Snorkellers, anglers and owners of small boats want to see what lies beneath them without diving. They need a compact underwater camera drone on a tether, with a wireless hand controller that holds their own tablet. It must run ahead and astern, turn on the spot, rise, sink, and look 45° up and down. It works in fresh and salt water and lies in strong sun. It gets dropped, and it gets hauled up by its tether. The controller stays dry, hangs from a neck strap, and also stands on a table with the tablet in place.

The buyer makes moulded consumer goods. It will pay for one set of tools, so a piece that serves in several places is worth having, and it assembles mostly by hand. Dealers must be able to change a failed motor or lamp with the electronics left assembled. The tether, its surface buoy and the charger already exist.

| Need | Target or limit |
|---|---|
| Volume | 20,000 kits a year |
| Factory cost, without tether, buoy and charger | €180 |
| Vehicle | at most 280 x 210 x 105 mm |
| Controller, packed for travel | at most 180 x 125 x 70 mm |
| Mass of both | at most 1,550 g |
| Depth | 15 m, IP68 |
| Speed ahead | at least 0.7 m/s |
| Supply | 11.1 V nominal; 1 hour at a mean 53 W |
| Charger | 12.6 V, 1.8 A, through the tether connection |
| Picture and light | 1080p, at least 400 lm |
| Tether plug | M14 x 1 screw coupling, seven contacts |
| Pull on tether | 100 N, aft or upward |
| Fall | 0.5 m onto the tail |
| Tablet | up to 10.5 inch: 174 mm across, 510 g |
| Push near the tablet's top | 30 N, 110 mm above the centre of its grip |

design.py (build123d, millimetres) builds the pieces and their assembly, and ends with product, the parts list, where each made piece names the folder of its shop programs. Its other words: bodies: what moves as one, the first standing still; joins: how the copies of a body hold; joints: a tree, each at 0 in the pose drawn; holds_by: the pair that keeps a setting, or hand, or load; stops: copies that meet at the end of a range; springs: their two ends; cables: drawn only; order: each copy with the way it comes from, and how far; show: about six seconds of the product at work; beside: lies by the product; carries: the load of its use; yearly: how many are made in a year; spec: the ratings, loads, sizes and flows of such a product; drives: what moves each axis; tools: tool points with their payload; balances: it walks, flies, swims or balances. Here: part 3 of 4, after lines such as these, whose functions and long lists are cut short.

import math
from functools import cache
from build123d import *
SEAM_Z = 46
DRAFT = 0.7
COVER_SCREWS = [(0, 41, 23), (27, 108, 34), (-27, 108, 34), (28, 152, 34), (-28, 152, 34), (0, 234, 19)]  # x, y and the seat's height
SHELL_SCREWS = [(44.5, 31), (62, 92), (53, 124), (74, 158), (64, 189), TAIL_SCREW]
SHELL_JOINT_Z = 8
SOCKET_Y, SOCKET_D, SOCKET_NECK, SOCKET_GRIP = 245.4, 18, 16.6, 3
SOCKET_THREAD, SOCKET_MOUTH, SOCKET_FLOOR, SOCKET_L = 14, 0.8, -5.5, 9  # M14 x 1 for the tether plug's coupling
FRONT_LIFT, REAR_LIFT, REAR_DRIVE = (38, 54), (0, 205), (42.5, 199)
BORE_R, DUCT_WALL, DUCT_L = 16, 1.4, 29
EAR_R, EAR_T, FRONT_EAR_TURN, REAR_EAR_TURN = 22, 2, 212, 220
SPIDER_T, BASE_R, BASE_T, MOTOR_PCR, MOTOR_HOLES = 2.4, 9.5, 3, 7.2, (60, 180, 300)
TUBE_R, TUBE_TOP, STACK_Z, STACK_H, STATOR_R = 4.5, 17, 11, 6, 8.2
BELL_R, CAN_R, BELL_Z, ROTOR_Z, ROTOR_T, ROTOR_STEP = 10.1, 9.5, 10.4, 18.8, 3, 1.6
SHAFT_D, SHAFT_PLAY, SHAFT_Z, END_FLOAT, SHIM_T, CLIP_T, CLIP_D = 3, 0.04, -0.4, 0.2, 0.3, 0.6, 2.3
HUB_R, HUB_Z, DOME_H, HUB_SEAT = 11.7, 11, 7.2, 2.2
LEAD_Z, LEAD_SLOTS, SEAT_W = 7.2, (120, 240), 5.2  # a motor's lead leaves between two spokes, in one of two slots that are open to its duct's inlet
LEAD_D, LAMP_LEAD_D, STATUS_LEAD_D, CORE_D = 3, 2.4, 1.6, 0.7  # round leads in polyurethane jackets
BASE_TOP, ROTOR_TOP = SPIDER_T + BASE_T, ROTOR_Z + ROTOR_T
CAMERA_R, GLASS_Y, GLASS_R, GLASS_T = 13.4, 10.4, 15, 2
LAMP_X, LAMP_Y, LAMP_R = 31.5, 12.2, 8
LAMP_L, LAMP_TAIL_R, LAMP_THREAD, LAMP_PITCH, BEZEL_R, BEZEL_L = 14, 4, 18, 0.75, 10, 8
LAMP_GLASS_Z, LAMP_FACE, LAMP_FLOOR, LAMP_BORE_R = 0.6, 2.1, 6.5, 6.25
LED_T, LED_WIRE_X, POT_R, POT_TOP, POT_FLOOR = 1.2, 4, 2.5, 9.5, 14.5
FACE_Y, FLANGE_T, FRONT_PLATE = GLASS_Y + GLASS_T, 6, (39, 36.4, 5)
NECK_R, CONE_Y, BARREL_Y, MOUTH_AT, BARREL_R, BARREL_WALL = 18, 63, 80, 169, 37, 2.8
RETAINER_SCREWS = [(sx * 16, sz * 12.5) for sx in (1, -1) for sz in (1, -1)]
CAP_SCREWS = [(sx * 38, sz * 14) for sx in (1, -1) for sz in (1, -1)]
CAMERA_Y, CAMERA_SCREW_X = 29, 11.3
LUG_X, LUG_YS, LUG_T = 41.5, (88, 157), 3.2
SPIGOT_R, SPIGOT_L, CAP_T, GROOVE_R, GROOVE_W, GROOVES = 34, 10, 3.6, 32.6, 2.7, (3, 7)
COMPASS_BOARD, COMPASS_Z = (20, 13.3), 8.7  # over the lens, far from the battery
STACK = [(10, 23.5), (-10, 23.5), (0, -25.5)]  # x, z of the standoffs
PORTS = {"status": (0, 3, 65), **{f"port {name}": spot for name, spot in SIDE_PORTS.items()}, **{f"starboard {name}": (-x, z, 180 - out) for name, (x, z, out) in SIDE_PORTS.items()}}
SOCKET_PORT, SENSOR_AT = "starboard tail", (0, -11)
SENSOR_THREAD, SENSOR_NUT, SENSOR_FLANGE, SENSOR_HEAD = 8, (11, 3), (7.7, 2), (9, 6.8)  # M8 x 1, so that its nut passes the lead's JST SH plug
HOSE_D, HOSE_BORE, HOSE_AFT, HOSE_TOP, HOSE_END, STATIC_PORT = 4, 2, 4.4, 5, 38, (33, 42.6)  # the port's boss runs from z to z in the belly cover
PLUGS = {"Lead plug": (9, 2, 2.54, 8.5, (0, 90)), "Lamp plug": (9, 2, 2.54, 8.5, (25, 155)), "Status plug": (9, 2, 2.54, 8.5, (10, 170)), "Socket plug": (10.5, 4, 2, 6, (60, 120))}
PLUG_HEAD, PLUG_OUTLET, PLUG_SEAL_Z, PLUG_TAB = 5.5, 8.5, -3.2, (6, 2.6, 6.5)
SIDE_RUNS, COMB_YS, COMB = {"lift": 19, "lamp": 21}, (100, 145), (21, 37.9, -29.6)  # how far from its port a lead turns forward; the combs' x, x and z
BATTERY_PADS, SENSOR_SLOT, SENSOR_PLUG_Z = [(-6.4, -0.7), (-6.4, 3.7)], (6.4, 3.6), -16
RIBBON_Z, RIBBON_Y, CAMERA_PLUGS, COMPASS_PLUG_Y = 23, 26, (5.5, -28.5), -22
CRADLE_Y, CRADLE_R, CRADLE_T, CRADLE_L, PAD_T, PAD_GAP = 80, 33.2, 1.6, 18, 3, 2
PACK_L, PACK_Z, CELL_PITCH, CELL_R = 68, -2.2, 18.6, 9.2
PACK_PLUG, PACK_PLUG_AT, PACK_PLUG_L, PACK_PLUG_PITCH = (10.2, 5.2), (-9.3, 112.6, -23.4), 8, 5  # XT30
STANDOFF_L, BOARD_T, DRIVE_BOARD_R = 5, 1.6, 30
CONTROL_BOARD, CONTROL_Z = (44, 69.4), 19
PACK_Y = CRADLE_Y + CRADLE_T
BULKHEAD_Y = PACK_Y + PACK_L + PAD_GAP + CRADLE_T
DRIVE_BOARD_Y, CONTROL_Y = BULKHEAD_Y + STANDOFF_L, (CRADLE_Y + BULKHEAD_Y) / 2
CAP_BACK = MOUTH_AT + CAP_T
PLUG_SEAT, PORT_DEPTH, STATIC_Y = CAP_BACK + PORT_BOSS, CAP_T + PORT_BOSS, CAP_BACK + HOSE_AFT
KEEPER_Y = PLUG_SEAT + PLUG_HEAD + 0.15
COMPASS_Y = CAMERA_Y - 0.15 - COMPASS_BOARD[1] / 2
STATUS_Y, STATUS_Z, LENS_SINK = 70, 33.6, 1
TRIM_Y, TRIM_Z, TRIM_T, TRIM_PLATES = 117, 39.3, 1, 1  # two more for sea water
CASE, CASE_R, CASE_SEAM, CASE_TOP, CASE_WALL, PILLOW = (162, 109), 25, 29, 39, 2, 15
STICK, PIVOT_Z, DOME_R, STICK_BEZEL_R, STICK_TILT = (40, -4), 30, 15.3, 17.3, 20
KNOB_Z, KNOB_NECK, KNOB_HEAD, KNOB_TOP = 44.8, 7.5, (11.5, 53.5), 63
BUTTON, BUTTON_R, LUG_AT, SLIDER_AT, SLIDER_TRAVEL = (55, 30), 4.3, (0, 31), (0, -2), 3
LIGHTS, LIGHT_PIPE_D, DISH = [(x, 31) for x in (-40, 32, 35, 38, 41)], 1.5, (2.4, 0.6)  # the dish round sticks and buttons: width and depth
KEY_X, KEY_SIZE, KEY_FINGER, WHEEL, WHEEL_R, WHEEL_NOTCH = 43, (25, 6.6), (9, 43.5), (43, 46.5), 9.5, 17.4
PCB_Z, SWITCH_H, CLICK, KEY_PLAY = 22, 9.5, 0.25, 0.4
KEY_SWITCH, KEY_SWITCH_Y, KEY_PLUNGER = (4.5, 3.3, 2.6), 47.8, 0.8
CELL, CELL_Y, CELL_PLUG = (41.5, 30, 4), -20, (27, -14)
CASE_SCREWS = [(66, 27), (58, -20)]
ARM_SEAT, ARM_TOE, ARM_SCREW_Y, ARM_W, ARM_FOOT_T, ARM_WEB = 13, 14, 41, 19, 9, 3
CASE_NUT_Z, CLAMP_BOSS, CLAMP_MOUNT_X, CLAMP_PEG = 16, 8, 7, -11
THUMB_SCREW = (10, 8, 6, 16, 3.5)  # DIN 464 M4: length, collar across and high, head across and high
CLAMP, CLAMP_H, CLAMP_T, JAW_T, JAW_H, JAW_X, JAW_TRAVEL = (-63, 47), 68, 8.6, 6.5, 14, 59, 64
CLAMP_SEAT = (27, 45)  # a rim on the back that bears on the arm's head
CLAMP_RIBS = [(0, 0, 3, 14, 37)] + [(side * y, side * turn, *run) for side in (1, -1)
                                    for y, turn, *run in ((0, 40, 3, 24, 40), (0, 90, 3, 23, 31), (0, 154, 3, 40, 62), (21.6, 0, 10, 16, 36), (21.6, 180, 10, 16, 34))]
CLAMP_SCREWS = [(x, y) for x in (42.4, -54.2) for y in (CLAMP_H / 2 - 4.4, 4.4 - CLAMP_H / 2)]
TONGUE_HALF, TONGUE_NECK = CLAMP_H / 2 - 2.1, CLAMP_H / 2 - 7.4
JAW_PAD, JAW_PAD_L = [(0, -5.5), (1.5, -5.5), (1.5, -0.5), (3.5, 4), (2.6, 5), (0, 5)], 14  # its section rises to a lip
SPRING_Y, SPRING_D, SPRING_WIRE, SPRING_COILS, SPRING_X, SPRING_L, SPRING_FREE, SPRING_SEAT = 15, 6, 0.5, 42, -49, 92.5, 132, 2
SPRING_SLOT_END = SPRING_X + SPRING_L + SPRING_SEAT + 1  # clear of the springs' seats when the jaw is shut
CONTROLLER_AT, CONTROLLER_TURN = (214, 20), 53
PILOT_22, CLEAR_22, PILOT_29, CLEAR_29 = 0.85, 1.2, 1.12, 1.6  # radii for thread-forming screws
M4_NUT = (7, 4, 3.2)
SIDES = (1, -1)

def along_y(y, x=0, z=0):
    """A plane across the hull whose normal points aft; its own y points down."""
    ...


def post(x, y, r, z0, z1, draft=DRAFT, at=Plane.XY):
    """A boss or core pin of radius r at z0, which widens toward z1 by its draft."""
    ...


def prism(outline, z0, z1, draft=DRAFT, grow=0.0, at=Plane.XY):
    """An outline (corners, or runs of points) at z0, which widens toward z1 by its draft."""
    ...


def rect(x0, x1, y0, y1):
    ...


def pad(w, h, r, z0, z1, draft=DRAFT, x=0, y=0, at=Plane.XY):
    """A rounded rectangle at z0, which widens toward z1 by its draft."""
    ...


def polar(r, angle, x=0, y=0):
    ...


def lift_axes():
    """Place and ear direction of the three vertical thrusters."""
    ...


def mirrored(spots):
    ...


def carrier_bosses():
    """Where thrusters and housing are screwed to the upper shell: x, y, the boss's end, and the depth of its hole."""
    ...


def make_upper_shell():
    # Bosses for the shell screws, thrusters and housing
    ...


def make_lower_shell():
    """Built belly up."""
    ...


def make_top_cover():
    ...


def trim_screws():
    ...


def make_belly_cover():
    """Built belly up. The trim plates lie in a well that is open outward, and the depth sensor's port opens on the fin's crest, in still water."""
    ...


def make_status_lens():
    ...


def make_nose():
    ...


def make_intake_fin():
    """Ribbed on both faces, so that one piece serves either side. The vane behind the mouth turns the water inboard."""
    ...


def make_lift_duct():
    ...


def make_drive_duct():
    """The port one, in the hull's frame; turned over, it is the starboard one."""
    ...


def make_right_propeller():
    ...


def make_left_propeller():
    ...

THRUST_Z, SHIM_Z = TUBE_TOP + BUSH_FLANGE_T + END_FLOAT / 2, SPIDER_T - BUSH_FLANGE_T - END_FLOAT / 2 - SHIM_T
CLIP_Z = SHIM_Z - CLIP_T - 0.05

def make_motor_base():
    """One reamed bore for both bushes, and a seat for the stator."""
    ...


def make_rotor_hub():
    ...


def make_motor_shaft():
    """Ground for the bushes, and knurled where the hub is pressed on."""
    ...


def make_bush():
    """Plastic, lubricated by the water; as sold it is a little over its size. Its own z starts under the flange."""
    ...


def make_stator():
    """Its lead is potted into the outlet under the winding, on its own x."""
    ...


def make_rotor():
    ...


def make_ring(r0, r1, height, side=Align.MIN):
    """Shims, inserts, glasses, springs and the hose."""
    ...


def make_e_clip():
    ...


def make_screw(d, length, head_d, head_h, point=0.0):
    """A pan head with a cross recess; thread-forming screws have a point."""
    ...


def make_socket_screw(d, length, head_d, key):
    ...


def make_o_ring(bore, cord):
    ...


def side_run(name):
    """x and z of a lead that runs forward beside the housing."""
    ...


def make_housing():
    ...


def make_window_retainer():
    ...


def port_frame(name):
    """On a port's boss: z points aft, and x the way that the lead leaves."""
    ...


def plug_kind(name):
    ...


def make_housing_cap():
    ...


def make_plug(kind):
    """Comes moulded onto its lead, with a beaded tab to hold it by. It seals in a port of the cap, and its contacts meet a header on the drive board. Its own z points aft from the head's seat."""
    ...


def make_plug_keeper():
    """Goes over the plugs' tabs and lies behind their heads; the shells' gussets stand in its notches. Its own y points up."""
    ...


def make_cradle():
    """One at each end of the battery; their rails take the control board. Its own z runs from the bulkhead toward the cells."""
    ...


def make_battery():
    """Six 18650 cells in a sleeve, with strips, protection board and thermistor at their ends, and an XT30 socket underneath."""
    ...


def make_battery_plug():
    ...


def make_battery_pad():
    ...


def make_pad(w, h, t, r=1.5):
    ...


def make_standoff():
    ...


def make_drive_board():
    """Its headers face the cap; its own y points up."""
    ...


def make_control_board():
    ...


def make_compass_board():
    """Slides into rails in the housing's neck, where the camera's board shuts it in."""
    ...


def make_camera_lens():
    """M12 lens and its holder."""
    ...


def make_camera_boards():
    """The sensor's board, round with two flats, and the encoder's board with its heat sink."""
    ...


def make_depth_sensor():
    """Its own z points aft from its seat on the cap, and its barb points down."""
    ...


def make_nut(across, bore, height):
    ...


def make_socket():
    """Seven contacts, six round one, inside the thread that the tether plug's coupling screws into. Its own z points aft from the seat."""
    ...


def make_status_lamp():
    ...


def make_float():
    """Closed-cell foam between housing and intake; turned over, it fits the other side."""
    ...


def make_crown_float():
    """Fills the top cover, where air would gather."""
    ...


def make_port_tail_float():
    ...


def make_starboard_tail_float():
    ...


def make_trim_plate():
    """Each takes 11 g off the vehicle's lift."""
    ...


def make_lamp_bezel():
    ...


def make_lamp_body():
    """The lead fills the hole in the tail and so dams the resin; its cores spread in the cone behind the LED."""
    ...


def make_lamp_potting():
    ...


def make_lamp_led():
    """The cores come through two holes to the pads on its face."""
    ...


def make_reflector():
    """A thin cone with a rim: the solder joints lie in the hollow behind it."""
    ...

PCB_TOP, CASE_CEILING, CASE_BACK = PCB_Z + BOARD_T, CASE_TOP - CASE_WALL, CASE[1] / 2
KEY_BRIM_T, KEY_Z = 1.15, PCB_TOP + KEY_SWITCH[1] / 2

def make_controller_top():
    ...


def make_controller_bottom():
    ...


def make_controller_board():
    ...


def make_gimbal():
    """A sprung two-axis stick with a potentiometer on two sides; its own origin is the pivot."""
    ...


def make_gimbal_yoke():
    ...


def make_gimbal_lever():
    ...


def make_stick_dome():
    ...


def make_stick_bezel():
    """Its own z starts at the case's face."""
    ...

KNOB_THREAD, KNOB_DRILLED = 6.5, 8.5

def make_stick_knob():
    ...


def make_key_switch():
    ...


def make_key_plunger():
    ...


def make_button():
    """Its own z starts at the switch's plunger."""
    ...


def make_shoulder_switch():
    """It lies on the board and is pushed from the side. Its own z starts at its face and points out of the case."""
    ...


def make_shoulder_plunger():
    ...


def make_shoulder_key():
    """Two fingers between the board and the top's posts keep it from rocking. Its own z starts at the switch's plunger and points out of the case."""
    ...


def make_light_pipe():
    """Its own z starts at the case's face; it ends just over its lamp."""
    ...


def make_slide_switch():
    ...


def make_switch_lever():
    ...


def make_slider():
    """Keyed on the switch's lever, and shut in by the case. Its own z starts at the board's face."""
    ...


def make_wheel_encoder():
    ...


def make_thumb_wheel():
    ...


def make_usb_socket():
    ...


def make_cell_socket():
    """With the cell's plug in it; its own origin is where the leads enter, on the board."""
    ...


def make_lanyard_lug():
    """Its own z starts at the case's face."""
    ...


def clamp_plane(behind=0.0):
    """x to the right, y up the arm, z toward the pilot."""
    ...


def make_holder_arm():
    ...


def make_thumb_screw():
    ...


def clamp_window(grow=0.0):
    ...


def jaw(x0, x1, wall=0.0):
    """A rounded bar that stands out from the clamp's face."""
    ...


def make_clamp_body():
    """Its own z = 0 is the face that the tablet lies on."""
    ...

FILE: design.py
def clamp_back_cores():
    """The hole for a heat-set M4 insert, and the hollow of the peg's boss."""
    return [post(CLAMP_MOUNT_X, 0, 2.5, -CLAMP_T - CLAMP_BOSS, 0, 0), post(CLAMP_MOUNT_X, CLAMP_PEG, 1.5, 1.5 - CLAMP_T - CLAMP_BOSS, 0)]


def make_clamp_back():
    (x0, x1), (w, h), seat = CLAMP, CLAMP_SEAT, -CLAMP_T - CLAMP_BOSS
    with BuildPart() as back:
        add(pad(x1 - x0 - 0.2, CLAMP_H - 0.2, 2.3, -CLAMP_T, -CLAMP_T - 1.8, -1, (x0 + x1) / 2))
        # A boss for the insert, a rim round it that takes the tablet's leverage, ribs, and a peg that keeps the clamp level on the arm
        add(pad(w, h, 3, seat, -CLAMP_T - 1, x=CLAMP_MOUNT_X) - pad(w - 3.6, h - 3.6, 1.2, seat, -CLAMP_T, -DRAFT, CLAMP_MOUNT_X))
        for y, turn, start, level, reach in CLAMP_RIBS:
            rib = Plane((CLAMP_MOUNT_X, y, 0)).rotated((0, 0, turn))
            slope = prism([(0, -CLAMP_T - 1), (0, seat + 0.3), (level, seat + 0.3), (reach, -CLAMP_T - 2.6), (reach, -CLAMP_T - 1)], -2, 2, 0, at=Plane(rib.origin, rib.x_dir, -rib.y_dir))
            add(slope & prism(rect(start, reach + 1, -0.85, 0.85), seat, -CLAMP_T, at=rib))
        add([post(CLAMP_MOUNT_X, y, r, seat, -CLAMP_T - 1, 2) for y, r in ((0, 4.8), (CLAMP_PEG, 3))] + [post(CLAMP_MOUNT_X, CLAMP_PEG, 1.95, seat - 2.6, seat)])
        add([clamp_window(), *clamp_back_cores()], mode=Mode.SUBTRACT)
        add([post(x, y, CLEAR_22, -CLAMP_T - 3, 0, 0) for x, y in CLAMP_SCREWS], mode=Mode.SUBTRACT)
    return back.part


def spring_slots():
    return [prism(rect(SPRING_X, SPRING_SLOT_END, s * SPRING_Y - 3.2, s * SPRING_Y + 3.2), -2, -CLAMP_T - 1, 0.6) for s in SIDES]


def jaw_notch(grow=0.0):
    """Room for a charging plug."""
    return prism([(-16, 15), (-13, 7), (13, 7), (16, 15), (16, 20), (-16, 20)], JAW_X - 2, JAW_X + 10, 0, grow, Plane.YZ)


def tongue_outline():
    end, shoulder = CLAMP_SCREWS[-1][0] + 2.4, CLAMP_SCREWS[0][0] - 2.4 - JAW_TRAVEL
    half = [(end, TONGUE_HALF), (shoulder, TONGUE_HALF), (shoulder, TONGUE_NECK), (JAW_X + 1, TONGUE_NECK)]
    return half + [(x, -y) for x, y in half[::-1]]


def make_clamp_jaw():
    """The sliding jaw stops on the body's screw bosses: with the shoulders of its tongue when open, with the tongue's end when shut."""
    low, high, shoulder = 0.15 - CLAMP_T, -2.15, tongue_outline()[1][0]
    with BuildPart() as slide:
        add(prism(tongue_outline(), low, high, -0.6))
        add(jaw(JAW_X, JAW_X + JAW_T))
        add([jaw(JAW_X, JAW_X + JAW_T, 1.6) - jaw_notch(1.6), jaw_notch()], mode=Mode.SUBTRACT)
        add(prism(rect(CLAMP[1] - 1, JAW_X - 0.3, -9, 9), high - 0.5, high, 5), mode=Mode.SUBTRACT)
        # Cored out from behind
        pockets = [rect(SPRING_X, JAW_X - 1.5, s * 0.6, s * 9.8) for s in SIDES] + [rect(SPRING_X, x, s * y0, s * y1) for s in SIDES
                                                                                  for x, y0, y1 in ((JAW_X - 1.5, 20.2, TONGUE_NECK - 1.8), (shoulder - 2, TONGUE_NECK, TONGUE_HALF - 1.8))]
        add([prism(pocket, low - 1, high - 1.6, -0.6) for pocket in pockets], mode=Mode.SUBTRACT)
        add([prism(rect(SPRING_SLOT_END + 2.5, JAW_X - 1.5, s * 11.8, s * 18.4), low - 1, high - 1.6, -0.6) for s in SIDES], mode=Mode.SUBTRACT)
        add([clamp_window(0.3), *spring_slots()], mode=Mode.SUBTRACT)
    return slide.part


def make_jaw_pad():
    """Its lip hooks over the tablet's edge and draws it to the clamp's face."""
    with BuildPart() as grip:
        with BuildSketch():
            Polygon(*JAW_PAD, align=None)
        extrude(amount=JAW_PAD_L / 2, both=True)
    return grip.part


# ---------------------------------------------------------------- where the pieces stand
HULL = Pos(0, 0, SEAM_Z)
OVER = HULL * Rot(0, 180, 0)
FLIP = Rot(180, 0, 0)
HAND = Pos(*CONTROLLER_AT) * Rot(0, 0, CONTROLLER_TURN)
HOLDER = HAND * clamp_plane(-CLAMP_T - CLAMP_BOSS).location * Pos(-CLAMP_MOUNT_X, 0)


def aft(y, x=0, z=0):
    """A place in the hull with z pointing aft and y up."""
    return HULL * Plane((x, y, z), x_dir=(-1, 0, 0), z_dir=(0, 1, 0)).location


def fore(y, x=0, z=0):
    """A place in the hull with z pointing forward and y up."""
    return HULL * Plane((x, y, z), x_dir=(1, 0, 0), z_dir=(0, -1, 0)).location


THRUSTER_NAMES = ["port lift", "starboard lift", "rear lift", "port drive", "starboard drive"]
THRUSTERS = [HULL * Pos(x, y, -DUCT_L / 2) * Rot(0, 0, turn) for x, y, turn in lift_axes()] + [side * along_y(REAR_DRIVE[1], REAR_DRIVE[0]).location for side in (HULL, OVER)]
RIGHT_HANDED, LEFT_HANDED = (0, 2, 3), (1, 4)
BUSHES = [t * place for t in THRUSTERS for place in (Pos(0, 0, SPIDER_T) * FLIP, Pos(0, 0, TUBE_TOP))]
STATORS = [t * Rot(0, 0, LEAD_SLOTS[slot]) for t, slot in zip(THRUSTERS, (1, 0, 0, 1, 0))]
LEAD_PORTS = [name for name in PORTS if name != SOCKET_PORT]
PLUG_PORTS = {kind: [name for name in PORTS if plug_kind(name) == kind] for kind in PLUGS}
LAMPS = [aft(LAMP_Y + 0.4, side * LAMP_X) for side in SIDES]
STICKS = [HAND * Pos(side * STICK[0], STICK[1]) for side in (-1, 1)]
SWITCHES = [HAND * Pos(side * BUTTON[0], BUTTON[1], PCB_TOP) for side in (-1, 1)]
SHOULDERS = [HAND * along_y(KEY_SWITCH_Y, side * KEY_X, KEY_Z).location for side in (-1, 1)]
WHEELS = [HAND * Pos(side * WHEEL[0], WHEEL[1], PCB_Z) for side in (-1, 1)]
PADS = [HOLDER * Plane((x, side * y, 6.5), x_dir=(way, 0, 0), z_dir=(0, -way, 0)).location for x, y, way in ((CLAMP[0] + JAW_T - 0.17, 23.5, 1), (JAW_X + 0.17, 23.5, -1)) for side in SIDES]

if __name__ == "__main__":
    fin, lift_duct, drive_duct, foam, cradle = make_intake_fin(), make_lift_duct(), make_drive_duct(), make_float(), make_cradle()
    right_propeller, left_propeller, stator, rotor = make_right_propeller(), make_left_propeller(), make_stator(), make_rotor()
    base, hub, shaft, clip, shim = make_motor_base(), make_rotor_hub(), make_motor_shaft(), make_e_clip(), make_ring(1.52, 3, SHIM_T)

    bush, lead_plug, lamp_plug, plug_seal = make_bush(), make_plug("Lead plug"), make_plug("Lamp plug"), make_o_ring(6.5, 1.5)
    m2_screw, hub_screw, stack_screw = make_screw(2, 5, 4, 1.6), make_socket_screw(2, 5, 3.8, 1.5), make_screw(2.5, 5, 5, 2.1)
    trim_plate, trim_screw, trim_insert = make_trim_plate(), make_screw(2.5, 6, 5, 2.1), make_ring(1.25, 1.75, 4, Align.MAX)
    short_screw, long_screw, shell_screw = make_screw(2.2, 6.5, 4.2, 1.83, 1.76), make_screw(2.2, 9.5, 4.2, 1.83, 1.76), make_screw(2.9, 9.5, 5.5, 2.41, 2.32)
    cap_seal, lamp_seal, potting = make_o_ring(65, 2), make_o_ring(14, 1), make_lamp_potting()
    insert, standoff = make_ring(1.25, 1.75, 5, Align.MAX), make_standoff()
    lamp_body, lamp_bezel, led, reflector, lamp_glass = make_lamp_body(), make_lamp_bezel(), make_lamp_led(), make_reflector(), make_ring(0, 8.5, LAMP_FACE - LAMP_GLASS_Z)
    yoke, pipe, shoulder_switch, shoulder_plunger = make_gimbal_yoke(), make_light_pipe(), make_shoulder_switch(), make_shoulder_plunger()
    gimbal, lever, stick_dome, stick_bezel, knob = make_gimbal(), make_gimbal_lever(), make_stick_dome(), make_stick_bezel(), make_stick_knob()
    switch, plunger, button, key, encoder, wheel = make_key_switch(), make_key_plunger(), make_button(), make_shoulder_key(), make_wheel_encoder(), make_thumb_wheel()
    thumb_screw, grip, spring = make_thumb_screw(), make_jaw_pad(), make_ring(SPRING_D / 2 - SPRING_WIRE, SPRING_D / 2, SPRING_L)
    assembly = Compound(children=[
        HULL * make_upper_shell(),  # Upper shell-1
        OVER * make_lower_shell(),  # Lower shell-1
        HULL * make_nose(),  # Nose-1
        HULL * make_top_cover(),  # Top cover-1
        OVER * make_belly_cover(),  # Belly cover-1
        HULL * make_status_lens(),  # Status lens-1
        HULL * make_status_lamp(),  # Status lamp-1
        *[side * fin for side in (HULL, OVER)],  # Intake fin
        *[side * foam for side in (HULL, OVER)],  # Float
        HULL * make_crown_float(),  # Crown float-1
        HULL * make_port_tail_float(),  # Port tail float-1
        HULL * make_starboard_tail_float(),  # Starboard tail float-1
        *[side * Pos(x, y, z - 1.8) * FLIP * short_screw for side in (HULL, OVER) for x, y, z in COVER_SCREWS],  # Cover screw
        *[OVER * Pos(x, y, TRIM_Z) * trim_insert for x, y in trim_screws()],  # Trim insert
        *[OVER * Pos(0, TRIM_Y, TRIM_Z + k * TRIM_T) * trim_plate for k in range(TRIM_PLATES)],  # Trim plate
        *[OVER * Pos(x, y, TRIM_Z + TRIM_PLATES * TRIM_T) * trim_screw for x, y in trim_screws()],  # Trim screw
        *[HULL * Pos(x, y, SHELL_JOINT_Z - 2) * FLIP * shell_screw for x, y in mirrored(SHELL_SCREWS)],  # Shell screw
        HULL * along_y(SOCKET_Y).location * make_socket(),  # Tether socket-1
        *[t * lift_duct for t in THRUSTERS[:3]],  # Lift duct
        *[side * drive_duct for side in (HULL, OVER)],  # Drive duct
        *[HULL * Pos(x, y, z - EAR_T) * FLIP * short_screw for x, y, z, _ in carrier_bosses()[:10]],  # Duct screw
        *[t * base for t in THRUSTERS],  # Motor base
        *[place * stator for place in STATORS],  # Stator
        *[t * rotor for t in THRUSTERS],  # Rotor
        *[t * hub for t in THRUSTERS],  # Rotor hub
        *[t * shaft for t in THRUSTERS],  # Motor shaft
        *[place * bush for place in BUSHES],  # Bush
        *[t * Pos(0, 0, SHIM_Z) * shim for t in THRUSTERS],  # Shim
        *[t * Pos(0, 0, CLIP_Z + 0.05) * clip for t in THRUSTERS],  # Shaft clip
        *[THRUSTERS[k] * right_propeller for k in RIGHT_HANDED],  # Right propeller
        *[THRUSTERS[k] * left_propeller for k in LEFT_HANDED],  # Left propeller
        *[t * Pos(*polar(MOTOR_PCR, a), ROTOR_TOP + HUB_SEAT) * hub_screw for t in THRUSTERS for a in MOTOR_HOLES],  # Propeller screw
        *[t * Pos(*polar(MOTOR_PCR, a)) * FLIP * m2_screw for t in THRUSTERS for a in MOTOR_HOLES],  # Motor screw
        HULL * make_housing(),  # Housing-1
        *[HULL * Pos(x, y, z - LUG_T) * FLIP * long_screw for x, y, z, _ in carrier_bosses()[10:]],  # Housing screw
        aft(FACE_Y + 0.58) * make_o_ring(23, 1.5),  # Window seal-1
        aft(GLASS_Y) * make_ring(0, GLASS_R, GLASS_T),  # Window-1
        HULL * make_window_retainer(),  # Window retainer-1
        *[fore(GLASS_Y - 1.5, x, z) * long_screw for x, z in RETAINER_SCREWS],  # Retainer screw
        HULL * Pos(0, COMPASS_Y, COMPASS_Z) * make_compass_board(),  # Compass board-1
        HULL * make_camera_lens(),  # Camera lens-1
        HULL * make_camera_boards(),  # Camera boards-1
        *[aft(CAMERA_Y + 1.6, side * CAMERA_SCREW_X) * short_screw for side in SIDES],  # Camera screw
        *[place * cradle for place in (aft(CRADLE_Y), fore(BULKHEAD_Y))],  # Cradle
        fore(BULKHEAD_Y - CRADLE_T, 0, PACK_Z) * make_battery_pad(),  # Battery pad-1
        aft(PACK_Y, 0, PACK_Z) * make_battery(),  # Battery-1
        aft(PACK_PLUG_AT[1], PACK_PLUG_AT[0], PACK_PLUG_AT[2]) * make_battery_plug(),  # Battery plug-1
        HULL * Pos(0, CONTROL_Y, CONTROL_Z) * make_control_board(),  # Control board-1
        aft(DRIVE_BOARD_Y) * make_drive_board(),  # Drive board-1
        *[fore(DRIVE_BOARD_Y, x, z) * standoff for x, z in STACK],  # Standoff
        *[fore(BULKHEAD_Y - CRADLE_T, x, z) * stack_screw for x, z in STACK],  # Cradle screw
        *[fore(DRIVE_BOARD_Y + BOARD_T, x, z) * insert for x, z in STACK],  # Cap insert
        HULL * make_housing_cap(),  # Housing cap-1
        *[aft(MOUTH_AT - SPIGOT_L + at) * cap_seal for at in GROOVES],  # Cap seal
        *[aft(CAP_BACK, x, z) * long_screw for x, z in CAP_SCREWS],  # Cap screw
        *[HULL * port_frame(name).location * lead_plug for name in PLUG_PORTS["Lead plug"]],  # Lead plug
        *[HULL * port_frame(name).location * lamp_plug for name in PLUG_PORTS["Lamp plug"]],  # Lamp plug
        HULL * port_frame("status").location * make_plug("Status plug"),  # Status plug-1
        *[HULL * port_frame(name).location * Pos(0, 0, PLUG_SEAL_Z) * plug_seal for name in LEAD_PORTS],  # Lead plug seal
        HULL * port_frame(SOCKET_PORT).location * make_plug("Socket plug"),  # Socket plug-1
        HULL * port_frame(SOCKET_PORT).location * Pos(0, 0, PLUG_SEAL_Z) * make_o_ring(8, 1.5),  # Socket plug seal-1
        aft(KEEPER_Y) * make_plug_keeper(),  # Plug keeper-1
        aft(CAP_BACK, *SENSOR_AT) * make_depth_sensor(),  # Depth sensor-1
        aft(CAP_BACK - 0.58, *SENSOR_AT) * make_o_ring(10, 1.5),  # Sensor seal-1
        fore(MOUTH_AT, *SENSOR_AT) * make_nut(SENSOR_NUT[0], SENSOR_THREAD, SENSOR_NUT[1]),  # Sensor nut-1
        HULL * Pos(SENSOR_AT[0], STATIC_Y, -HOSE_END) * make_ring(HOSE_BORE / 2, HOSE_D / 2, HOSE_END + SENSOR_AT[1] - HOSE_TOP),  # Sensor hose-1
        *[lamp * lamp_body for lamp in LAMPS],  # Lamp body
        *[lamp * lamp_bezel for lamp in LAMPS],  # Lamp bezel
        *[lamp * led for lamp in LAMPS],  # Lamp LED
        *[lamp * reflector for lamp in LAMPS],  # Reflector
        *[lamp * Pos(0, 0, LAMP_GLASS_Z) * lamp_glass for lamp in LAMPS],  # Lamp glass
        *[lamp * Pos(0, 0, LAMP_FACE + 0.38) * lamp_seal for lamp in LAMPS],  # Lamp seal
        *[lamp * potting for lamp in LAMPS],  # Lamp potting
        HAND * make_controller_top(),  # Controller top-1
        HAND * make_controller_bottom(),  # Controller bottom-1
        HAND * Pos(0, 0, PCB_Z) * make_controller_board(),  # Controller board-1
        *[HAND * Pos(x, y, PCB_Z - 2) * FLIP * long_screw for x, y in mirrored(CASE_SCREWS)],  # Case screw
        HAND * Pos(0, CELL_Y, PCB_Z) * FLIP * make_pad(*CELL),  # Controller cell-1
        HAND * Pos(*CELL_PLUG, PCB_Z) * Rot(0, 180, 0) * make_cell_socket(),  # Cell socket-1
        HAND * Pos(0, 0, PCB_TOP) * make_usb_socket(),  # USB socket-1
        *[s * Pos(0, 0, PIVOT_Z) * gimbal for s in STICKS],  # Gimbal
        *[s * Pos(0, 0, PIVOT_Z) * yoke for s in STICKS],  # Gimbal yoke
        *[s * Pos(0, 0, PIVOT_Z) * lever for s in STICKS],  # Gimbal lever
        *[s * Pos(0, 0, PIVOT_Z) * stick_dome for s in STICKS],  # Stick dome
        *[s * Pos(0, 0, CASE_TOP) * stick_bezel for s in STICKS],  # Stick bezel
        *[s * knob for s in STICKS],  # Stick knob
        *[s * switch for s in SWITCHES],  # Key switch
        *[s * plunger for s in SWITCHES],  # Key plunger
        *[s * Pos(0, 0, SWITCH_H) * button for s in SWITCHES],  # Button
        *[s * shoulder_switch for s in SHOULDERS],  # Shoulder switch
        *[s * shoulder_plunger for s in SHOULDERS],  # Shoulder plunger
        *[s * Pos(0, 0, KEY_PLUNGER) * key for s in SHOULDERS],  # Shoulder key
        *[HAND * Pos(x, y, CASE_TOP) * pipe for x, y in LIGHTS],  # Light pipe
        *[w * encoder for w in WHEELS],  # Wheel encoder
        *[w * wheel for w in WHEELS],  # Thumb wheel
        HAND * Pos(*SLIDER_AT, PCB_TOP) * make_slide_switch(),  # Power switch-1
        HAND * Pos(SLIDER_AT[0] - SLIDER_TRAVEL / 2, SLIDER_AT[1], PCB_TOP) * make_switch_lever(),  # Switch lever-1
        HAND * Pos(SLIDER_AT[0] - SLIDER_TRAVEL / 2, SLIDER_AT[1], PCB_TOP) * make_slider(),  # Slider-1
        HAND * Pos(*LUG_AT, CASE_TOP) * make_lanyard_lug(),  # Lanyard lug-1
        HAND * Pos(*LUG_AT, CASE_CEILING - 0.8) * make_ring(1.35, 4, 0.8),  # Lug washer-1
        HAND * Pos(*LUG_AT, CASE_CEILING - 0.8) * FLIP * short_screw,  # Lug screw-1
        HAND * make_holder_arm(),  # Holder arm-1
        HAND * Pos(0, ARM_SCREW_Y, CASE_NUT_Z) * make_nut(*M4_NUT),  # Holder nut-1
        HAND * clamp_plane().location * FLIP * make_ring(2, 2.5, 6, Align.MAX),  # Clamp insert-1
        HAND * Pos(0, ARM_SCREW_Y, ARM_SEAT - ARM_WEB) * FLIP * thumb_screw,  # Foot thumb screw-1
        HAND * clamp_plane(ARM_WEB).location * FLIP * thumb_screw,  # Head thumb screw-1
        HOLDER * make_clamp_body(),  # Clamp body-1
        HOLDER * make_clamp_back(),  # Clamp back-1
        HOLDER * make_clamp_jaw(),  # Clamp jaw-1
        *[HOLDER * Pos(SPRING_X, side * SPRING_Y, -1 - CLAMP_T / 2) * Rot(0, 90, 0) * spring for side in SIDES],  # Clamp spring
        *[HOLDER * Pos(x, y, -CLAMP_T - 1.8) * FLIP * short_screw for x, y in CLAMP_SCREWS],  # Clamp screw
        *[place * grip for place in PADS],  # Jaw pad
    ])


# ---------------------------------------------------------------- the product
def at(place, x=0, y=0, z=0):
    return [round(v, 3) for v in (place * Pos(x, y, z)).position]


def way(place, x=0, y=0, z=1):
    return [round(b - a, 5) for a, b in zip(place.position, (place * Pos(x, y, z)).position)]


def copies(name, *numbers):
    return [f"{name}-{n}" for n in numbers]


def every(name, count):
    return copies(name, *range(1, count + 1))


def put(names, place=None, side=(0, 0, 1), travel=40):
    names = [names] if isinstance(names, str) else names
    return {"put": names, "from": way(place, *side), "travel": travel} if place else {"put": names}


def made(name, material, finish, **more):
    return {name: {"folder": name.lower().replace(" ", "_"), "material": material, "finish": finish, **more}}


def bought(name, what, finish, material, grams=None, **more):
    return {name: {"bought": what, "finish": finish, "material": material, **({"grams": grams} if grams else {}), **more}}


def thread(male, d, pitch, z0, z1, x=0, y=0):
    return {"male": male, "d": d, "pitch": pitch, "from": [x, y, z0], "to": [x, y, z1]}


def propeller_of(k):
    return f"Right propeller-{RIGHT_HANDED.index(k) + 1}" if k in RIGHT_HANDED else f"Left propeller-{LEFT_HANDED.index(k) + 1}"


def trio(name, k):
    return copies(name, 3 * k + 1, 3 * k + 2, 3 * k + 3)


UP, DOWN, AFT, FORE = (0, 0, 1), (0, 0, -1), (0, 1, 0), (0, -1, 0)
JACKET, PLUG_TURN = "black polyurethane", PLUG_OUTLET + 3.8 * LEAD_D


def thruster_steps(k):
    t, n, name = THRUSTERS[k], k + 1, THRUSTER_NAMES[k]
    return [
        {"group": f"{name} bell", "steps": [put(f"Rotor hub-{n}"), put(f"Motor shaft-{n}", t, DOWN, 20), put(f"Rotor-{n}", t, DOWN, 25)]},
        {"group": f"{name} motor", "steps": [
            put(f"Motor base-{n}"), put(f"Bush-{2 * n - 1}", t, DOWN, 10), put(f"Bush-{2 * n}", t, UP, 10), put(f"Stator-{n}", t, UP, 15), put(f"@{name} bell", t, UP, 25),
            put(f"Shim-{n}", t, DOWN, 8), put(f"Shaft clip-{n}", t, (-1, 0, 0), 15), put(propeller_of(k), t, UP, 20), put(trio("Propeller screw", k), t, UP, 15)]},
        {"group": name, "steps": [put(f"Lift duct-{n}" if k < 3 else f"Drive duct-{n - 3}"), put(f"@{name} motor", t, UP, 55), put(trio("Motor screw", k), t, DOWN, 12)]}]


def lamp_steps(n):
    lamp = LAMPS[n - 1]
    return {"group": f"lamp {n}", "steps": [put(f"Lamp body-{n}"), {"put": [f"Lamp potting-{n}"], "in_place": "poured"},
                                            *(put(f"{name}-{n}", lamp, DOWN, 15) for name in ("Lamp LED", "Reflector", "Lamp seal", "Lamp glass", "Lamp bezel"))]}


def plug_steps(name):
    """A plug gets its O-ring and is pushed straight into its port, while the housing is still on the bench."""
    kind = plug_kind(name)
    plug, seal = f"{kind}-{PLUG_PORTS[kind].index(name) + 1}", f"Lead plug seal-{LEAD_PORTS.index(name) + 1}" if name in LEAD_PORTS else "Socket plug seal-1"
    return [{"group": f"{name} plug", "steps": [put(plug), put(seal, HULL, FORE, 12)]}, put(f"@{name} plug", HULL, AFT, 25)]


def course(points):
    """Places and directions from points; each is (x, y, z), or (x, y, z, direction) where the lead must run a certain way."""
    spots = [Vector(p[:3]) for p in points]
    return [(s, (Vector(p[3]) if len(p) > 3 else (b - s).normalized() + (s - a).normalized()).normalized()) for p, a, s, b in zip(points, [None] + spots, spots, spots[1:] + [None])]


def cable(d, finish, points, place=HULL):
    return {"d": d, "finish": finish, "through": [["hull", at(place, *spot), way(place, *heading)] for spot, heading in course(points)]}


def lead(d, finish, corners, place=HULL):
    """A cable along straight runs, which bends round each corner at a little over three diameters."""
    spots, radius = [Vector(corner) for corner in corners], 3.1 * d
    ways = [(b - a).normalized() for a, b in zip(spots, spots[1:])]
    points = [(spots[0], ways[0])]
    for corner, u, v in zip(spots[1:], ways, ways[1:]):
        half = math.radians(u.get_angle(v)) / 2
        points += [(corner - u * radius * math.tan(half), u), (corner + (v - u).normalized() * radius * (1 / math.cos(half) - 1), u + v), (corner + v * radius * math.tan(half), v)]
    return cable(d, finish, [(*spot, tuple(heading)) for spot, heading in [*points, (spots[-1], ways[-1])]], place)


def to_plug(name, out):
    """The last corner of a lead, so far from its port, and its end at the plug."""
    return [tuple(port_frame(name).from_local_coords((x, 0, PLUG_HEAD / 2))) for x in (out, PLUG_OUTLET)]


def from_motor(k, out):
    """The start of a motor's lead, and its first corner, so far from the axis."""
    return [at(HULL.inverse() * STATORS[k], x, 0, LEAD_Z) for x in (BASE_R, out)]


def spare_turn(r, y0, y1):
    """Most of a turn round the inside of the housing's cone."""
    return [(r * math.sin(a), y0 + (y1 - y0) * k / 3, r * math.cos(a), (math.cos(a), 0, -math.sin(a))) for k, a in enumerate(map(math.radians, (50, 130, 210, 290)))]


def battery_lead(side, pad_x, pad_z, colour):
    """From the pack's contact through the plug, under the rear cradle and through its notch, to the drive board."""
    x, y, z = PACK_PLUG_AT
    pole, under, behind, window = x + side * PACK_PLUG_PITCH / 2, 1.3 * side - 14, BULKHEAD_Y + 1.2, BULKHEAD_Y - 0.6
    return lead(1.8, f"{colour} silicone", [(pole, y - 6, z), (pole, y + PACK_PLUG_L + 3, z), (under, 136, -28), (under, behind, -28), (under + 3, behind, -13), (pad_x - 1.5 + side, window, -8.5),
                                            (pad_x - 1.5 + 1.5 * side, window, pad_z), (pad_x, DRIVE_BOARD_Y + 0.3, pad_z)])


def side_leads(side):
    """Front thruster, rear thruster and lamp of one side, and the lamp's two cores."""
    name, k = ("port", 0) if side > 0 else ("starboard", 1)
    across = lambda *points: [(side * x, y, z) for x, y, z in points]
    (lift_x, lift_z), (lamp_x, lamp_z) = side_run("lift"), side_run("lamp")
    lamp = [at(HULL.inverse() * LAMPS[k], z=POT_TOP + 1.5), *across((LAMP_X, 34.2, 0), (17.5, 43, -14), (17.5, 60, -14), (lamp_x, 82, lamp_z))]
    cores = [[(pole * 0.5, 0, POT_TOP + 1.5), (pole * 0.5, 0, POT_TOP + 0.3), (pole * LED_WIRE_X, 0, LAMP_FLOOR + 0.4), (pole * LED_WIRE_X, 0, LAMP_FLOOR - LED_T)] for pole in SIDES]
    return [lead(LEAD_D, JACKET, from_motor(k, 22.5) + across((lift_x, 92, lift_z)) + to_plug(f"{name} lift", SIDE_RUNS["lift"])),
            lead(LEAD_D, JACKET, from_motor(3 + k, 27.5) + to_plug(f"{name} drive", PLUG_TURN + 1.5)),
            lead(LAMP_LEAD_D, JACKET, lamp + to_plug(f"{name} lamp", SIDE_RUNS["lamp"])),
            *(lead(CORE_D, colour, core, LAMPS[k]) for colour, core in zip(("red pvc", "black pvc"), cores))]


YELLOW, BLACK, STEEL = "#f5d513 plastic", "#1c1c1e plastic", ("stainless steel", "stainless steel 316")
MOTOR = "frameless brushless outrunner motor 1606, 900 KV, 1.8 ohm, 12 V 3 A, resin-coated for running in water, with a jacketed lead"
CAMERA = "IP camera module 1080p, 1/2.9 inch, M12 lens 4 mm f/1.6, with encoder, 5 V 1.5 W"
GIMBAL, TACT = "two-axis joystick module 16 x 16 on four frame legs, 10 k, sprung to centre", "tactile switch 6 x 6 x 9.5, 3.5 N"
SIDE_TACT = "side-push tactile switch 4.5 x 3.4 x 3.3 with locating pegs, 3.5 N"
POWER, ENCODER = "slide switch SPDT 11.6 x 4.4, 3 mm travel", "thumb-wheel encoder 19 mm, with detents and two frame legs"
ROTORS = {f"{name} rotor": [*(f"{piece}-{k + 1}" for piece in ("Rotor", "Rotor hub", "Motor shaft", "Shim", "Shaft clip")), propeller_of(k), *trio("Propeller screw", k)]
          for k, name in enumerate(THRUSTER_NAMES)}
KEYS = {f"{side} {name}": ([f"{plunger}-{n}", f"{cap}-{n}"], places[n - 1]) for n, side in ((1, "left"), (2, "right"))
        for name, plunger, cap, places in (("button", "Key plunger", "Button", SWITCHES), ("key", "Shoulder plunger", "Shoulder key", SHOULDERS))}
TAIL_FLOATS = ["Port tail float-1", "Starboard tail float-1"]
SOLDERED = [*every("Gimbal", 2), *every("Key switch", 2), *every("Shoulder switch", 2), *every("Wheel encoder", 2), "Power switch-1", "USB socket-1", "Cell socket-1"]


def spin(*turns):
    return {name: 360 * n for name, n in zip(THRUSTER_NAMES, turns)}


product = {
    "name": "Underwater camera drone with hand controller",
    "yearly": 20000,
    "pieces": {
        **made("Upper shell", "ASA", YELLOW), **made("Lower shell", "ASA", YELLOW), **made("Nose", "ASA", YELLOW),
        **made("Top cover", "ASA", BLACK), **made("Belly cover", "ASA", BLACK), **made("Intake fin", "ASA", BLACK),
        **made("Status lens", "PC", "#e4e4e8 plastic"), **made("Trim plate", "stainless steel 316", "stainless steel"),
        **{k: v for name in ("Float", "Crown float", "Port tail float", "Starboard tail float") for k, v in made(name, "foam", "dark grey foam").items()},
        **made("Lift duct", "ABS", BLACK), **made("Drive duct", "ABS", BLACK),
        **made("Right propeller", "PBT-GF30", BLACK), **made("Left propeller", "PBT-GF30", BLACK),
        **made("Motor base", "aluminium 6061-T6", "black anodised", threads=[thread(False, 2, 0.4, SPIDER_T, BASE_TOP, *polar(MOTOR_PCR, a)) for a in MOTOR_HOLES]),
        **made("Rotor hub", "aluminium 6061-T6", "black anodised", threads=[thread(False, 2, 0.4, ROTOR_TOP, ROTOR_Z, *polar(MOTOR_PCR, a)) for a in MOTOR_HOLES]),
        **made("Motor shaft", "stainless steel 316", "stainless steel"),
        **made("Housing", "PC", BLACK), **made("Housing cap", "PC", BLACK), **made("Window retainer", "PC", BLACK), **made("Cradle", "ABS", "light grey plastic"), **made("Plug keeper", "ABS", BLACK),
        **made("Drive board", "FR4", "green"), **made("Control board", "FR4", "green"), **made("Compass board", "FR4", "green"),
        **made("Lamp body", "aluminium 6061-T6", "black anodised", threads=[thread(True, LAMP_THREAD, LAMP_PITCH, LAMP_FACE + 0.75, BEZEL_L)]),
        **made("Lamp bezel", "aluminium 6061-T6", "grey anodised", threads=[thread(False, LAMP_THREAD, LAMP_PITCH, BEZEL_L, 2.85)]),
        **made("Controller top", "ABS", "#ece31c plastic"), **made("Controller bottom", "PA6-GF30", BLACK), **made("Controller board", "FR4", "green"),
        **made("Stick dome", "ABS", BLACK), **made("Stick bezel", "ABS", BLACK), **made("Button", "ABS", BLACK), **made("Shoulder key", "ABS", BLACK), **made("Slider", "ABS", BLACK),
        **made("Stick knob", "aluminium 6061-T6", "black anodised", threads=[thread(False, 3, 0.5, KNOB_Z, KNOB_Z + KNOB_THREAD)]),
        **made("Lanyard lug", "PA6-GF30", BLACK), **made("Holder arm", "PA6-GF30", BLACK),
        **made("Clamp body", "ABS", BLACK), **made("Clamp back", "PA6-GF30", BLACK), **made("Clamp jaw", "ABS", BLACK),
        **made("Clamp spring", "spring steel", "zinc steel"), **made("Jaw pad", "rubber EPDM", "dark grey rubber"),
        **bought("Stator", MOTOR, "copper", "copper on silicon steel", 6.5), **bought("Rotor", MOTOR, "blackened steel", "coated steel and magnets", 5),
        **bought("Bush", "flanged plain bush 3 x 4.5 x 5, flange 7.5, plastic", "dark grey plastic", "filled acetal (POM), for running in water", 0.09),
        **bought("Shim", "shim ring DIN 988 3 x 6 x 0.3", *STEEL), **bought("Shaft clip", "DIN6799 2.3", *STEEL),
        **bought("Propeller screw", "ISO4762 M2x5", *STEEL), **bought("Motor screw", "ISO7045 M2x5", *STEEL), **bought("Cradle screw", "ISO7045 M2.5x5", *STEEL),
        **bought("Trim screw", "ISO7045 M2.5x6", *STEEL), **bought("Trim insert", "INSERT M2.5x4", "brass", "brass"), **bought("Holder nut", "ISO4032 M4", *STEEL),
        **bought("Shell screw", "TAPPING 2.9x9.5", *STEEL),
        **{k: v for name in ("Cover", "Duct", "Camera", "Lug", "Clamp") for k, v in bought(f"{name} screw", "TAPPING 2.2x6.5", *STEEL).items()},
        **{k: v for name in ("Housing", "Retainer", "Cap", "Case") for k, v in bought(f"{name} screw", "TAPPING 2.2x9.5", *STEEL).items()},
        **bought("Window", "toughened glass disc 30 x 2", "clear", "glass"), **bought("Lamp glass", "toughened glass disc 17 x 1.5", "clear", "glass"),
        **bought("Window seal", "ORING 23x1.5", "#1f9c9c rubber", "rubber NBR"), **bought("Cap seal", "ORING 65x2", "#1f9c9c rubber", "rubber NBR"),
        **bought("Lamp seal", "ORING 14x1", "black rubber", "rubber NBR"), **bought("Sensor seal", "ORING 10x1.5", "black rubber", "rubber NBR"),
        **bought("Camera lens", CAMERA, BLACK, "glass and plastic", 6), **bought("Camera boards", CAMERA, "#1d5c33 plastic", "FR4", 10),
        **bought("Battery", "lithium-ion pack 3S2P 18650, 11.1 V 6000 mAh 15 A, with protection board and thermistor", "#2a62b8 plastic", "lithium-ion cells", 302),
        **bought("Battery pad", "self-adhesive foam pad 3 mm", "dark grey foam", "foam"), **bought("Battery plug", "XT30 plug, 15 A", "#e8b820 plastic", "PA6 and gold-plated brass", 1),
        **bought("Standoff", "male-female hexagon standoff M2.5 x 5 + 6, 5 across flats, brass", "brass", "brass", threads=[thread(True, 2.5, 0.45, 0, -6), thread(False, 2.5, 0.45, STANDOFF_L, 1)]),
        **bought("Cap insert", "INSERT M2.5x5", "brass", "brass"),
        **bought("Lamp potting", "polyurethane potting resin", "#5a4a2a plastic", "polyurethane resin", 0.1),
        **{k: v for (kind, (_, rows, pitch, *_)), coding in zip(PLUGS.items(), "ABCD") for k, v in bought(
            kind, f"sealed angled plug IP68, {2 * rows} contacts at {pitch}, coding {coding}, 30 V 3 A, moulded onto its lead", BLACK, "polyurethane and gold-plated brass", 1.7 if rows == 2 else 2.3).items()},
        **bought("Lead plug seal", "ORING 6.5x1.5", "black rubber", "rubber NBR"), **bought("Socket plug seal", "ORING 8x1.5", "black rubber", "rubber NBR"),
        **bought("Depth sensor", "gel-filled pressure and temperature sensor 3 bar, I2C, 3.3 V, in an M8 x 1 bulkhead body with a side barb", *STEEL, 6,
                 threads=[thread(True, SENSOR_THREAD, 1, -CAP_T - SENSOR_NUT[1] - 1.2, -1.5)]),
        **bought("Sensor nut", "panel nut M8 x 1, 11 across flats, 3 high", *STEEL, threads=[thread(False, SENSOR_THREAD, 1, 0, SENSOR_NUT[1])]),
        **bought("Sensor hose", "silicone hose 4 x 2, 22 long", "#d8dcdc rubber", "silicone", tube=HOSE_D),
        **bought("Tether socket", "sealed 7-contact panel socket IP68, 30 V 3 A, M14 x 1 screw lock, with moulded lead", BLACK, "PA6 and gold-plated brass", 6,
                 threads=[thread(False, SOCKET_THREAD, 1, SOCKET_MOUTH, SOCKET_FLOOR)]),
        **bought("Lamp LED", "power LED 250 lm 5000 K, 3 V 2 W, on a 12 mm metal-core board with two wire holes", "#f3efd2 plastic", "aluminium", 0.6),
        **bought("Reflector", "LED reflector 12 mm", "#d8d8dc plastic", "PC", 0.2),
        **bought("Status lamp", "potted green status LED, 3 V 20 mA, with lead", "#d9ead9 plastic", "epoxy resin", 0.3),
        **bought("Controller cell", "lithium polymer pouch cell 3.7 V 400 mAh, with protection board, thermistor and JST PH plug", "silver foil", "foil pouch, lithium polymer", 10),
        **bought("Cell socket", "JST PH 2-way side-entry socket, with its plug", "#e8e4d8 plastic", "PA6", 0.3),
        **bought("USB socket", "micro-USB B socket, 5 V 1 A", "stainless steel", "stainless steel 304", 0.3),
        **bought("Gimbal", GIMBAL, "zinc steel", "steel and plastic", 5), **bought("Gimbal yoke", GIMBAL, BLACK, "acetal (POM)", 1),
        **bought("Gimbal lever", GIMBAL, "zinc steel", "steel", 2, threads=[thread(True, 3, 0.5, KNOB_Z - PIVOT_Z - 1.5, KNOB_Z - PIVOT_Z + 5)]),
        **bought("Key switch", TACT, "zinc steel", "steel and plastic", 0.25), **bought("Key plunger", TACT, BLACK, "PA6", 0.1),
        **bought("Shoulder switch", SIDE_TACT, "zinc steel", "steel and plastic", 0.1), **bought("Shoulder plunger", SIDE_TACT, BLACK, "PA6", 0.01),
        **bought("Light pipe", "press-in light pipe 1.5 x 14, with ribbed neck", "clear", "PC", 0.03), **bought("Clamp insert", "INSERT M4x6", "brass", "brass"),
        **bought("Power switch", POWER, "zinc steel", "steel and plastic", 0.5), **bought("Switch lever", POWER, BLACK, "acetal (POM)", 0.1),
        **bought("Wheel encoder", ENCODER, "zinc steel", "steel and plastic", 0.5), **bought("Thumb wheel", ENCODER, BLACK, "acetal (POM)", 1.2),
        **bought("Lug washer", "large washer 2.7 x 8 x 0.8", *STEEL),
        **{k: v for name in ("Foot", "Head") for k, v in bought(
            f"{name} thumb screw", "knurled thumb screw M4 x 10, with collar, head 16 x 9.5", "blackened steel", "stainless steel 303", threads=[thread(True, 4, 0.7, 0, -THUMB_SCREW[0])]).items()},
    },

    "bodies": {
        "hull": ["Upper shell-1"],  # the controller's case, a thing of its own, counts with it
        **ROTORS,
        **{f"{side} stick": [f"{piece}-{n}" for piece in ("Gimbal lever", "Stick dome", "Stick knob")] for n, side in ((1, "left"), (2, "right"))},
        **{name: parts for name, (parts, _) in KEYS.items()},
        "left yoke": ["Gimbal yoke-1"], "right yoke": ["Gimbal yoke-2"],
        "left wheel": ["Thumb wheel-1"], "right wheel": ["Thumb wheel-2"],
        "slider": ["Switch lever-1", "Slider-1"],
        "jaw": ["Clamp jaw-1", "Jaw pad-3", "Jaw pad-4"],
    },
    # The metric screws, standoffs and the sensor's stem have a dry nylon locking patch; no liquid threadlocker comes near ABS or polycarbonate
    "joins": [
        *([f"{a}-{n}", f"{b}-{n}", how] for n in range(1, 6) for a, b, how in (("Stator", "Motor base", "glue"), ("Rotor", "Rotor hub", "glue"), ("Motor shaft", "Rotor hub", "press"))),
        *([f"Bush-{i}", f"Motor base-{(i + 1) // 2}", "press"] for i in range(1, 11)),  # hub and clip keep both on their flanges
        # The inserts are knurled, and melted in
        *([name, piece, "press"] for piece, inserts in (("Housing cap-1", every("Cap insert", 3)), ("Belly cover-1", every("Trim insert", 2)), ("Clamp back-1", ["Clamp insert-1"])) for name in inserts),
        ["Battery plug-1", "Battery-1", "press"],  # held by its sprung contacts
        ["Sensor hose-1", "Depth sensor-1", "press"],  # stretched over the barb
        *([f"{name}-{n}", f"Lamp body-{n}", "glue"] for n in (1, 2) for name in ("Lamp potting", "Lamp LED")),
        *([name, "Upper shell-1", "glue"] for name in [*every("Float", 2), *TAIL_FLOATS]), ["Crown float-1", "Top cover-1", "glue"],
        ["Status lens-1", "Top cover-1", "glue"], ["Status lamp-1", "Status lens-1", "glue"], ["Battery pad-1", "Cradle-2", "glue"],
        *([name, "Controller board-1", "solder"] for name in SOLDERED),
        *([name, "Controller top-1", "weld"] for name in every("Stick bezel", 2)),  # ultrasonic
        ["Controller cell-1", "Controller board-1", "glue"],  # double-sided tape
        *([name, "Controller top-1", "press"] for name in every("Light pipe", len(LIGHTS))),
        *([f"Jaw pad-{n}", "Clamp body-1" if n < 3 else "Clamp jaw-1", "glue"] for n in range(1, 5)),
    ],
    "joints": [
        *({"name": name, "type": "hinge", "on": "hull", "moves": f"{name} rotor", "at": at(t, z=STACK_Z), "axis": way(t)} for name, t in zip(THRUSTER_NAMES, THRUSTERS)),
        # Sticks and keys are sent back, and the wheels held, by springs and detents inside their bought units
        *({"name": f"{side} stick {name}", "type": "hinge", "on": on, "moves": moves, "at": at(s, z=PIVOT_Z), "axis": way(s, *axis), "range": [-STICK_TILT, STICK_TILT], "holds_by": "hand"}
          for side, s in zip(("left", "right"), STICKS) for name, on, moves, axis in (("along", "hull", f"{side} yoke", (1, 0, 0)), ("across", f"{side} yoke", f"{side} stick", (0, 1, 0)))),
        *({"name": name, "type": "slide", "on": "hull", "moves": name, "at": at(s, z=3 if "button" in name else -0.5), "axis": way(s, z=-1), "range": [0, CLICK], "holds_by": "hand"}
          for name, (_, s) in KEYS.items()),
        *({"name": name, "type": "hinge", "on": "hull", "moves": name, "at": at(w, z=-1), "axis": [0, 0, 1]} for name, w in zip(("left wheel", "right wheel"), WHEELS)),
        {"name": "power", "type": "slide", "on": "hull", "moves": "slider", "at": at(HAND, *SLIDER_AT, PCB_TOP + 2), "axis": way(HAND, 1, 0, 0), "range": [0, SLIDER_TRAVEL], "holds_by": ["Switch lever-1", "Power switch-1"]},
        {"name": "jaw", "type": "slide", "on": "hull", "moves": "jaw", "at": at(HOLDER, z=-5), "axis": way(HOLDER, 1, 0, 0), "range": [0, JAW_TRAVEL]},
    ],
    "stops": [{"joint": "jaw", "at": end, "between": ["Clamp jaw-1", "Clamp body-1"]} for end in (0, JAW_TRAVEL)],
    "springs": [{"copy": f"Clamp spring-{n}", "from": ["jaw", at(HOLDER, SPRING_X, side * SPRING_Y, -1 - CLAMP_T / 2)], "to": ["hull", at(HOLDER, SPRING_X + SPRING_L, side * SPRING_Y, -1 - CLAMP_T / 2)]}
                for n, side in enumerate(SIDES, 1)],
    # Direct drive. 900 KV gives 10.6 mN m an ampere: the rated 1.9 A, and the peak 2.85 A, which 11.1 V drives through 1.8 ohm up to 5,000 rpm.
    # A propeller of pitch 52 settles at about 5,900 rpm and 2.35 A: 2.1 N at rest, 0.95 N at 0.77 m/s
    "drives": [{"joint": name, "by": [f"Stator-{n}", f"Rotor-{n}"], "rated": 0.02, "peak": 0.03, "speed": 30000, "brake": False} for n, name in enumerate(THRUSTER_NAMES, 1)],
    "tools": [{"on": "Camera lens-1", "at": at(HULL, y=FACE_Y + 1), "payload_kg": 0}],
    "balances": True,
    # Rails: VBAT 11.1 V (12.6 full), 15 A peak, from the pack through its plug and a 15 A fuse. It feeds only the main switch Q1, the socket's switch and the supervisor U7.
    #   +12V: VBAT behind Q1. U7 tries the socket's wake contact with a short pulse, and keeps Q1 on only while the tether plug's link (under 15 ohm; sea water has 50 or more)
    #   answers: pulling the plug stops all drives and leaves the socket dead, wet or dry.
    #   TETHER: VBAT behind the socket's switch (two transistors back to back) and a 3 A resettable fuse. With Q1 on it feeds the buoy. If U7 finds the charger's 12.6 V
    #   on it, it closes this switch alone: the pack takes all of the 1.8 A, while camera, processor and motor bridges stay off, and U7 ends the charge after five hours at most.
    #   +5V 1 A (camera) and +3V3 0.2 A (processor, motion sensor, compass and depth sensor) come from the control board; the drive board makes its own 5 V 50 mA for U1 to U5.
    # Drive board: U1 to U5, sensorless, each with six transistors and a shunt, feed the five motors (J1 to J5) up to 2.85 A, and report speed, current and stall over I2C; no brakes or encoders.
    #   From these reports the processor holds the motors to 5,900 rpm, stops all drives when a motor runs in air, and rests a motor that stalls or draws over 2.6 A. A thermistor beside U1 to U5 stops all drives at 80 degrees.
    #   U6 gives 0.66 A to the two lamps in series (J6, J7); J8 status lamp, J9 depth sensor, J10 tether socket, J11 battery, J12 ribbon.
    # Control board: J1 ribbon, J2 camera supply and serial line, J3 the socket's two data pairs, on their way to the camera's encoder, J4 compass board.
    #   The camera's supply lead has JST GH 4 housings and its data lead GH 5, with the fifth way empty, so that the data lead fits no socket with 5 V on it.
    #   Thrusters, lamps and socket each come with a lead and a sealed, coded plug, which is pushed through the cap onto its header. A motor's plug goes down its duct and
    #   between two spokes ahead of the motor, and the lead is then laid into its slot. The camera's and the compass's leads have a spare turn, so that the cap comes out.
    # Controller: 3.7 V cell on a plug, charged at 0.28 A from USB; the slide switch feeds a 3.3 V regulator and the Bluetooth module.
    "cables": [
        *side_leads(1), *side_leads(-1),
        lead(LEAD_D, JACKET, from_motor(2, 40) + to_plug("port tail", PLUG_TURN)),
        lead(LEAD_D, JACKET, [(0, SOCKET_Y - SOCKET_L, 0), (0, 230.5, 0), (-21.4, 217, -9.5), (-21.6, 197.5, -9.5), (-39.5, 192.5, -6), *to_plug(SOCKET_PORT, PLUG_TURN)]),
        lead(STATUS_LEAD_D, JACKET, [(3, STATUS_Y + 2, STATUS_Z - 1.3), (9, STATUS_Y + 3, STATUS_Z - 1.3), (15.3, 81, 35.8), *to_plug("status", 36.2)]),
        lead(1.2, "white pvc", [(SENSOR_AT[0], y, z) for y, z in ((MOUTH_AT - SENSOR_NUT[1] - 1.2, SENSOR_AT[1]), (DRIVE_BOARD_Y - 1.7, SENSOR_AT[1]), (DRIVE_BOARD_Y - 1.7, SENSOR_PLUG_Z))]),
        *(battery_lead(side, *pad, colour) for side, pad, colour in zip(SIDES, BATTERY_PADS, ("red", "black"))),
        lead(0.3, "white pvc", [(0, DRIVE_BOARD_Y - 0.9, RIBBON_Z + 1), (0, DRIVE_BOARD_Y - 0.9, RIBBON_Z + 6), (0, BULKHEAD_Y - 3, RIBBON_Z + 6), (0, CONTROL_Y + RIBBON_Y + 6, CONTROL_Z + BOARD_T + 0.9),
                                (0, CONTROL_Y + RIBBON_Y + 1, CONTROL_Z + BOARD_T + 0.9)]),
        *(cable(1.4, colour, [(x, CONTROL_Y + CAMERA_PLUGS[1], CONTROL_Z + BOARD_T + 0.3, UP), (0.8 * x, 82, 27, FORE), *spare_turn(r, 77.5, y), (-2.4, 68, z, FORE)])
          for x, r, y, z, colour in ((-CAMERA_PLUGS[0], 21, 74.5, 8, "grey pvc"), (CAMERA_PLUGS[0], 24.5, 76, 10.5, "blue pvc"))),
        cable(1.2, "white pvc", [(0, CONTROL_Y + COMPASS_PLUG_Y, CONTROL_Z + BOARD_T + 0.3, UP), (0, 88, 29.5, FORE), (0, 82, 29, FORE), *spare_turn(17.5, 77, 73), (-7, 65, 10, FORE),
                                 (-4, 36, COMPASS_Z + BOARD_T + 1.4, FORE), (0, COMPASS_Y + 1, COMPASS_Z + BOARD_T + 1.4, FORE)]),
        *(lead(1, colour, [(CELL[0] / 2, CELL_Y + 11 + side, PCB_Z - 2.4), (CELL_PLUG[0] + side, CELL_Y + 11 + side, PCB_Z - 2.4), (CELL_PLUG[0] + side, CELL_PLUG[1], PCB_Z - 2.4)], HAND)
          for side, colour in zip(SIDES, ("black pvc", "red pvc"))),
    ],
    "order": [
        *(step for k in range(5) for step in thruster_steps(k)),
        lamp_steps(1), lamp_steps(2),
        {"group": "nose", "steps": [put("Nose-1"), put("@lamp 1", HULL, AFT), put("@lamp 2", HULL, AFT)]},
        {"group": "cap", "steps": [
            put("Housing cap-1"), put(every("Cap insert", 3), HULL, FORE, 12), put("Sensor seal-1", HULL, AFT, 12), put("Depth sensor-1", HULL, AFT, 20), put("Sensor nut-1", HULL, FORE, 20),
            put("Sensor hose-1", HULL, DOWN, 25), put("Cap seal-2", HULL, FORE, 15), put("Cap seal-1", HULL, FORE, 15), put("Drive board-1", HULL, FORE, 12), put(every("Standoff", 3), HULL, FORE, 15),
            put("Cradle-2", HULL, FORE, 12), put(every("Cradle screw", 3), HULL, FORE, 30),
            put("Battery pad-1", HULL, FORE, 25), put("Battery-1", HULL, FORE, 30), put("Control board-1", HULL, FORE, 70), {"put": ["Battery plug-1"], "path": [[0, 7, 0], [0, 0, -20]]}, put("Cradle-1", HULL, FORE, 25)]},
        {"group": "dry housing", "steps": [
            put("Housing-1"), put("Window seal-1", HULL, FORE, 10), put("Window-1", HULL, FORE, 10), put("Window retainer-1", HULL, FORE, 10), put(every("Retainer screw", 4), HULL, FORE, 15),
            put("Compass board-1", HULL, AFT, 160), put(["Camera lens-1", "Camera boards-1"], HULL, AFT, 165), put(every("Camera screw", 2), HULL, AFT, 155),
            put("@cap", HULL, AFT, 100), put(every("Cap screw", 4), HULL, AFT, 15), put("@nose", HULL, FORE, 30),
            *(step for name in PORTS for step in plug_steps(name)), put("Plug keeper-1", HULL, AFT, 15)]},
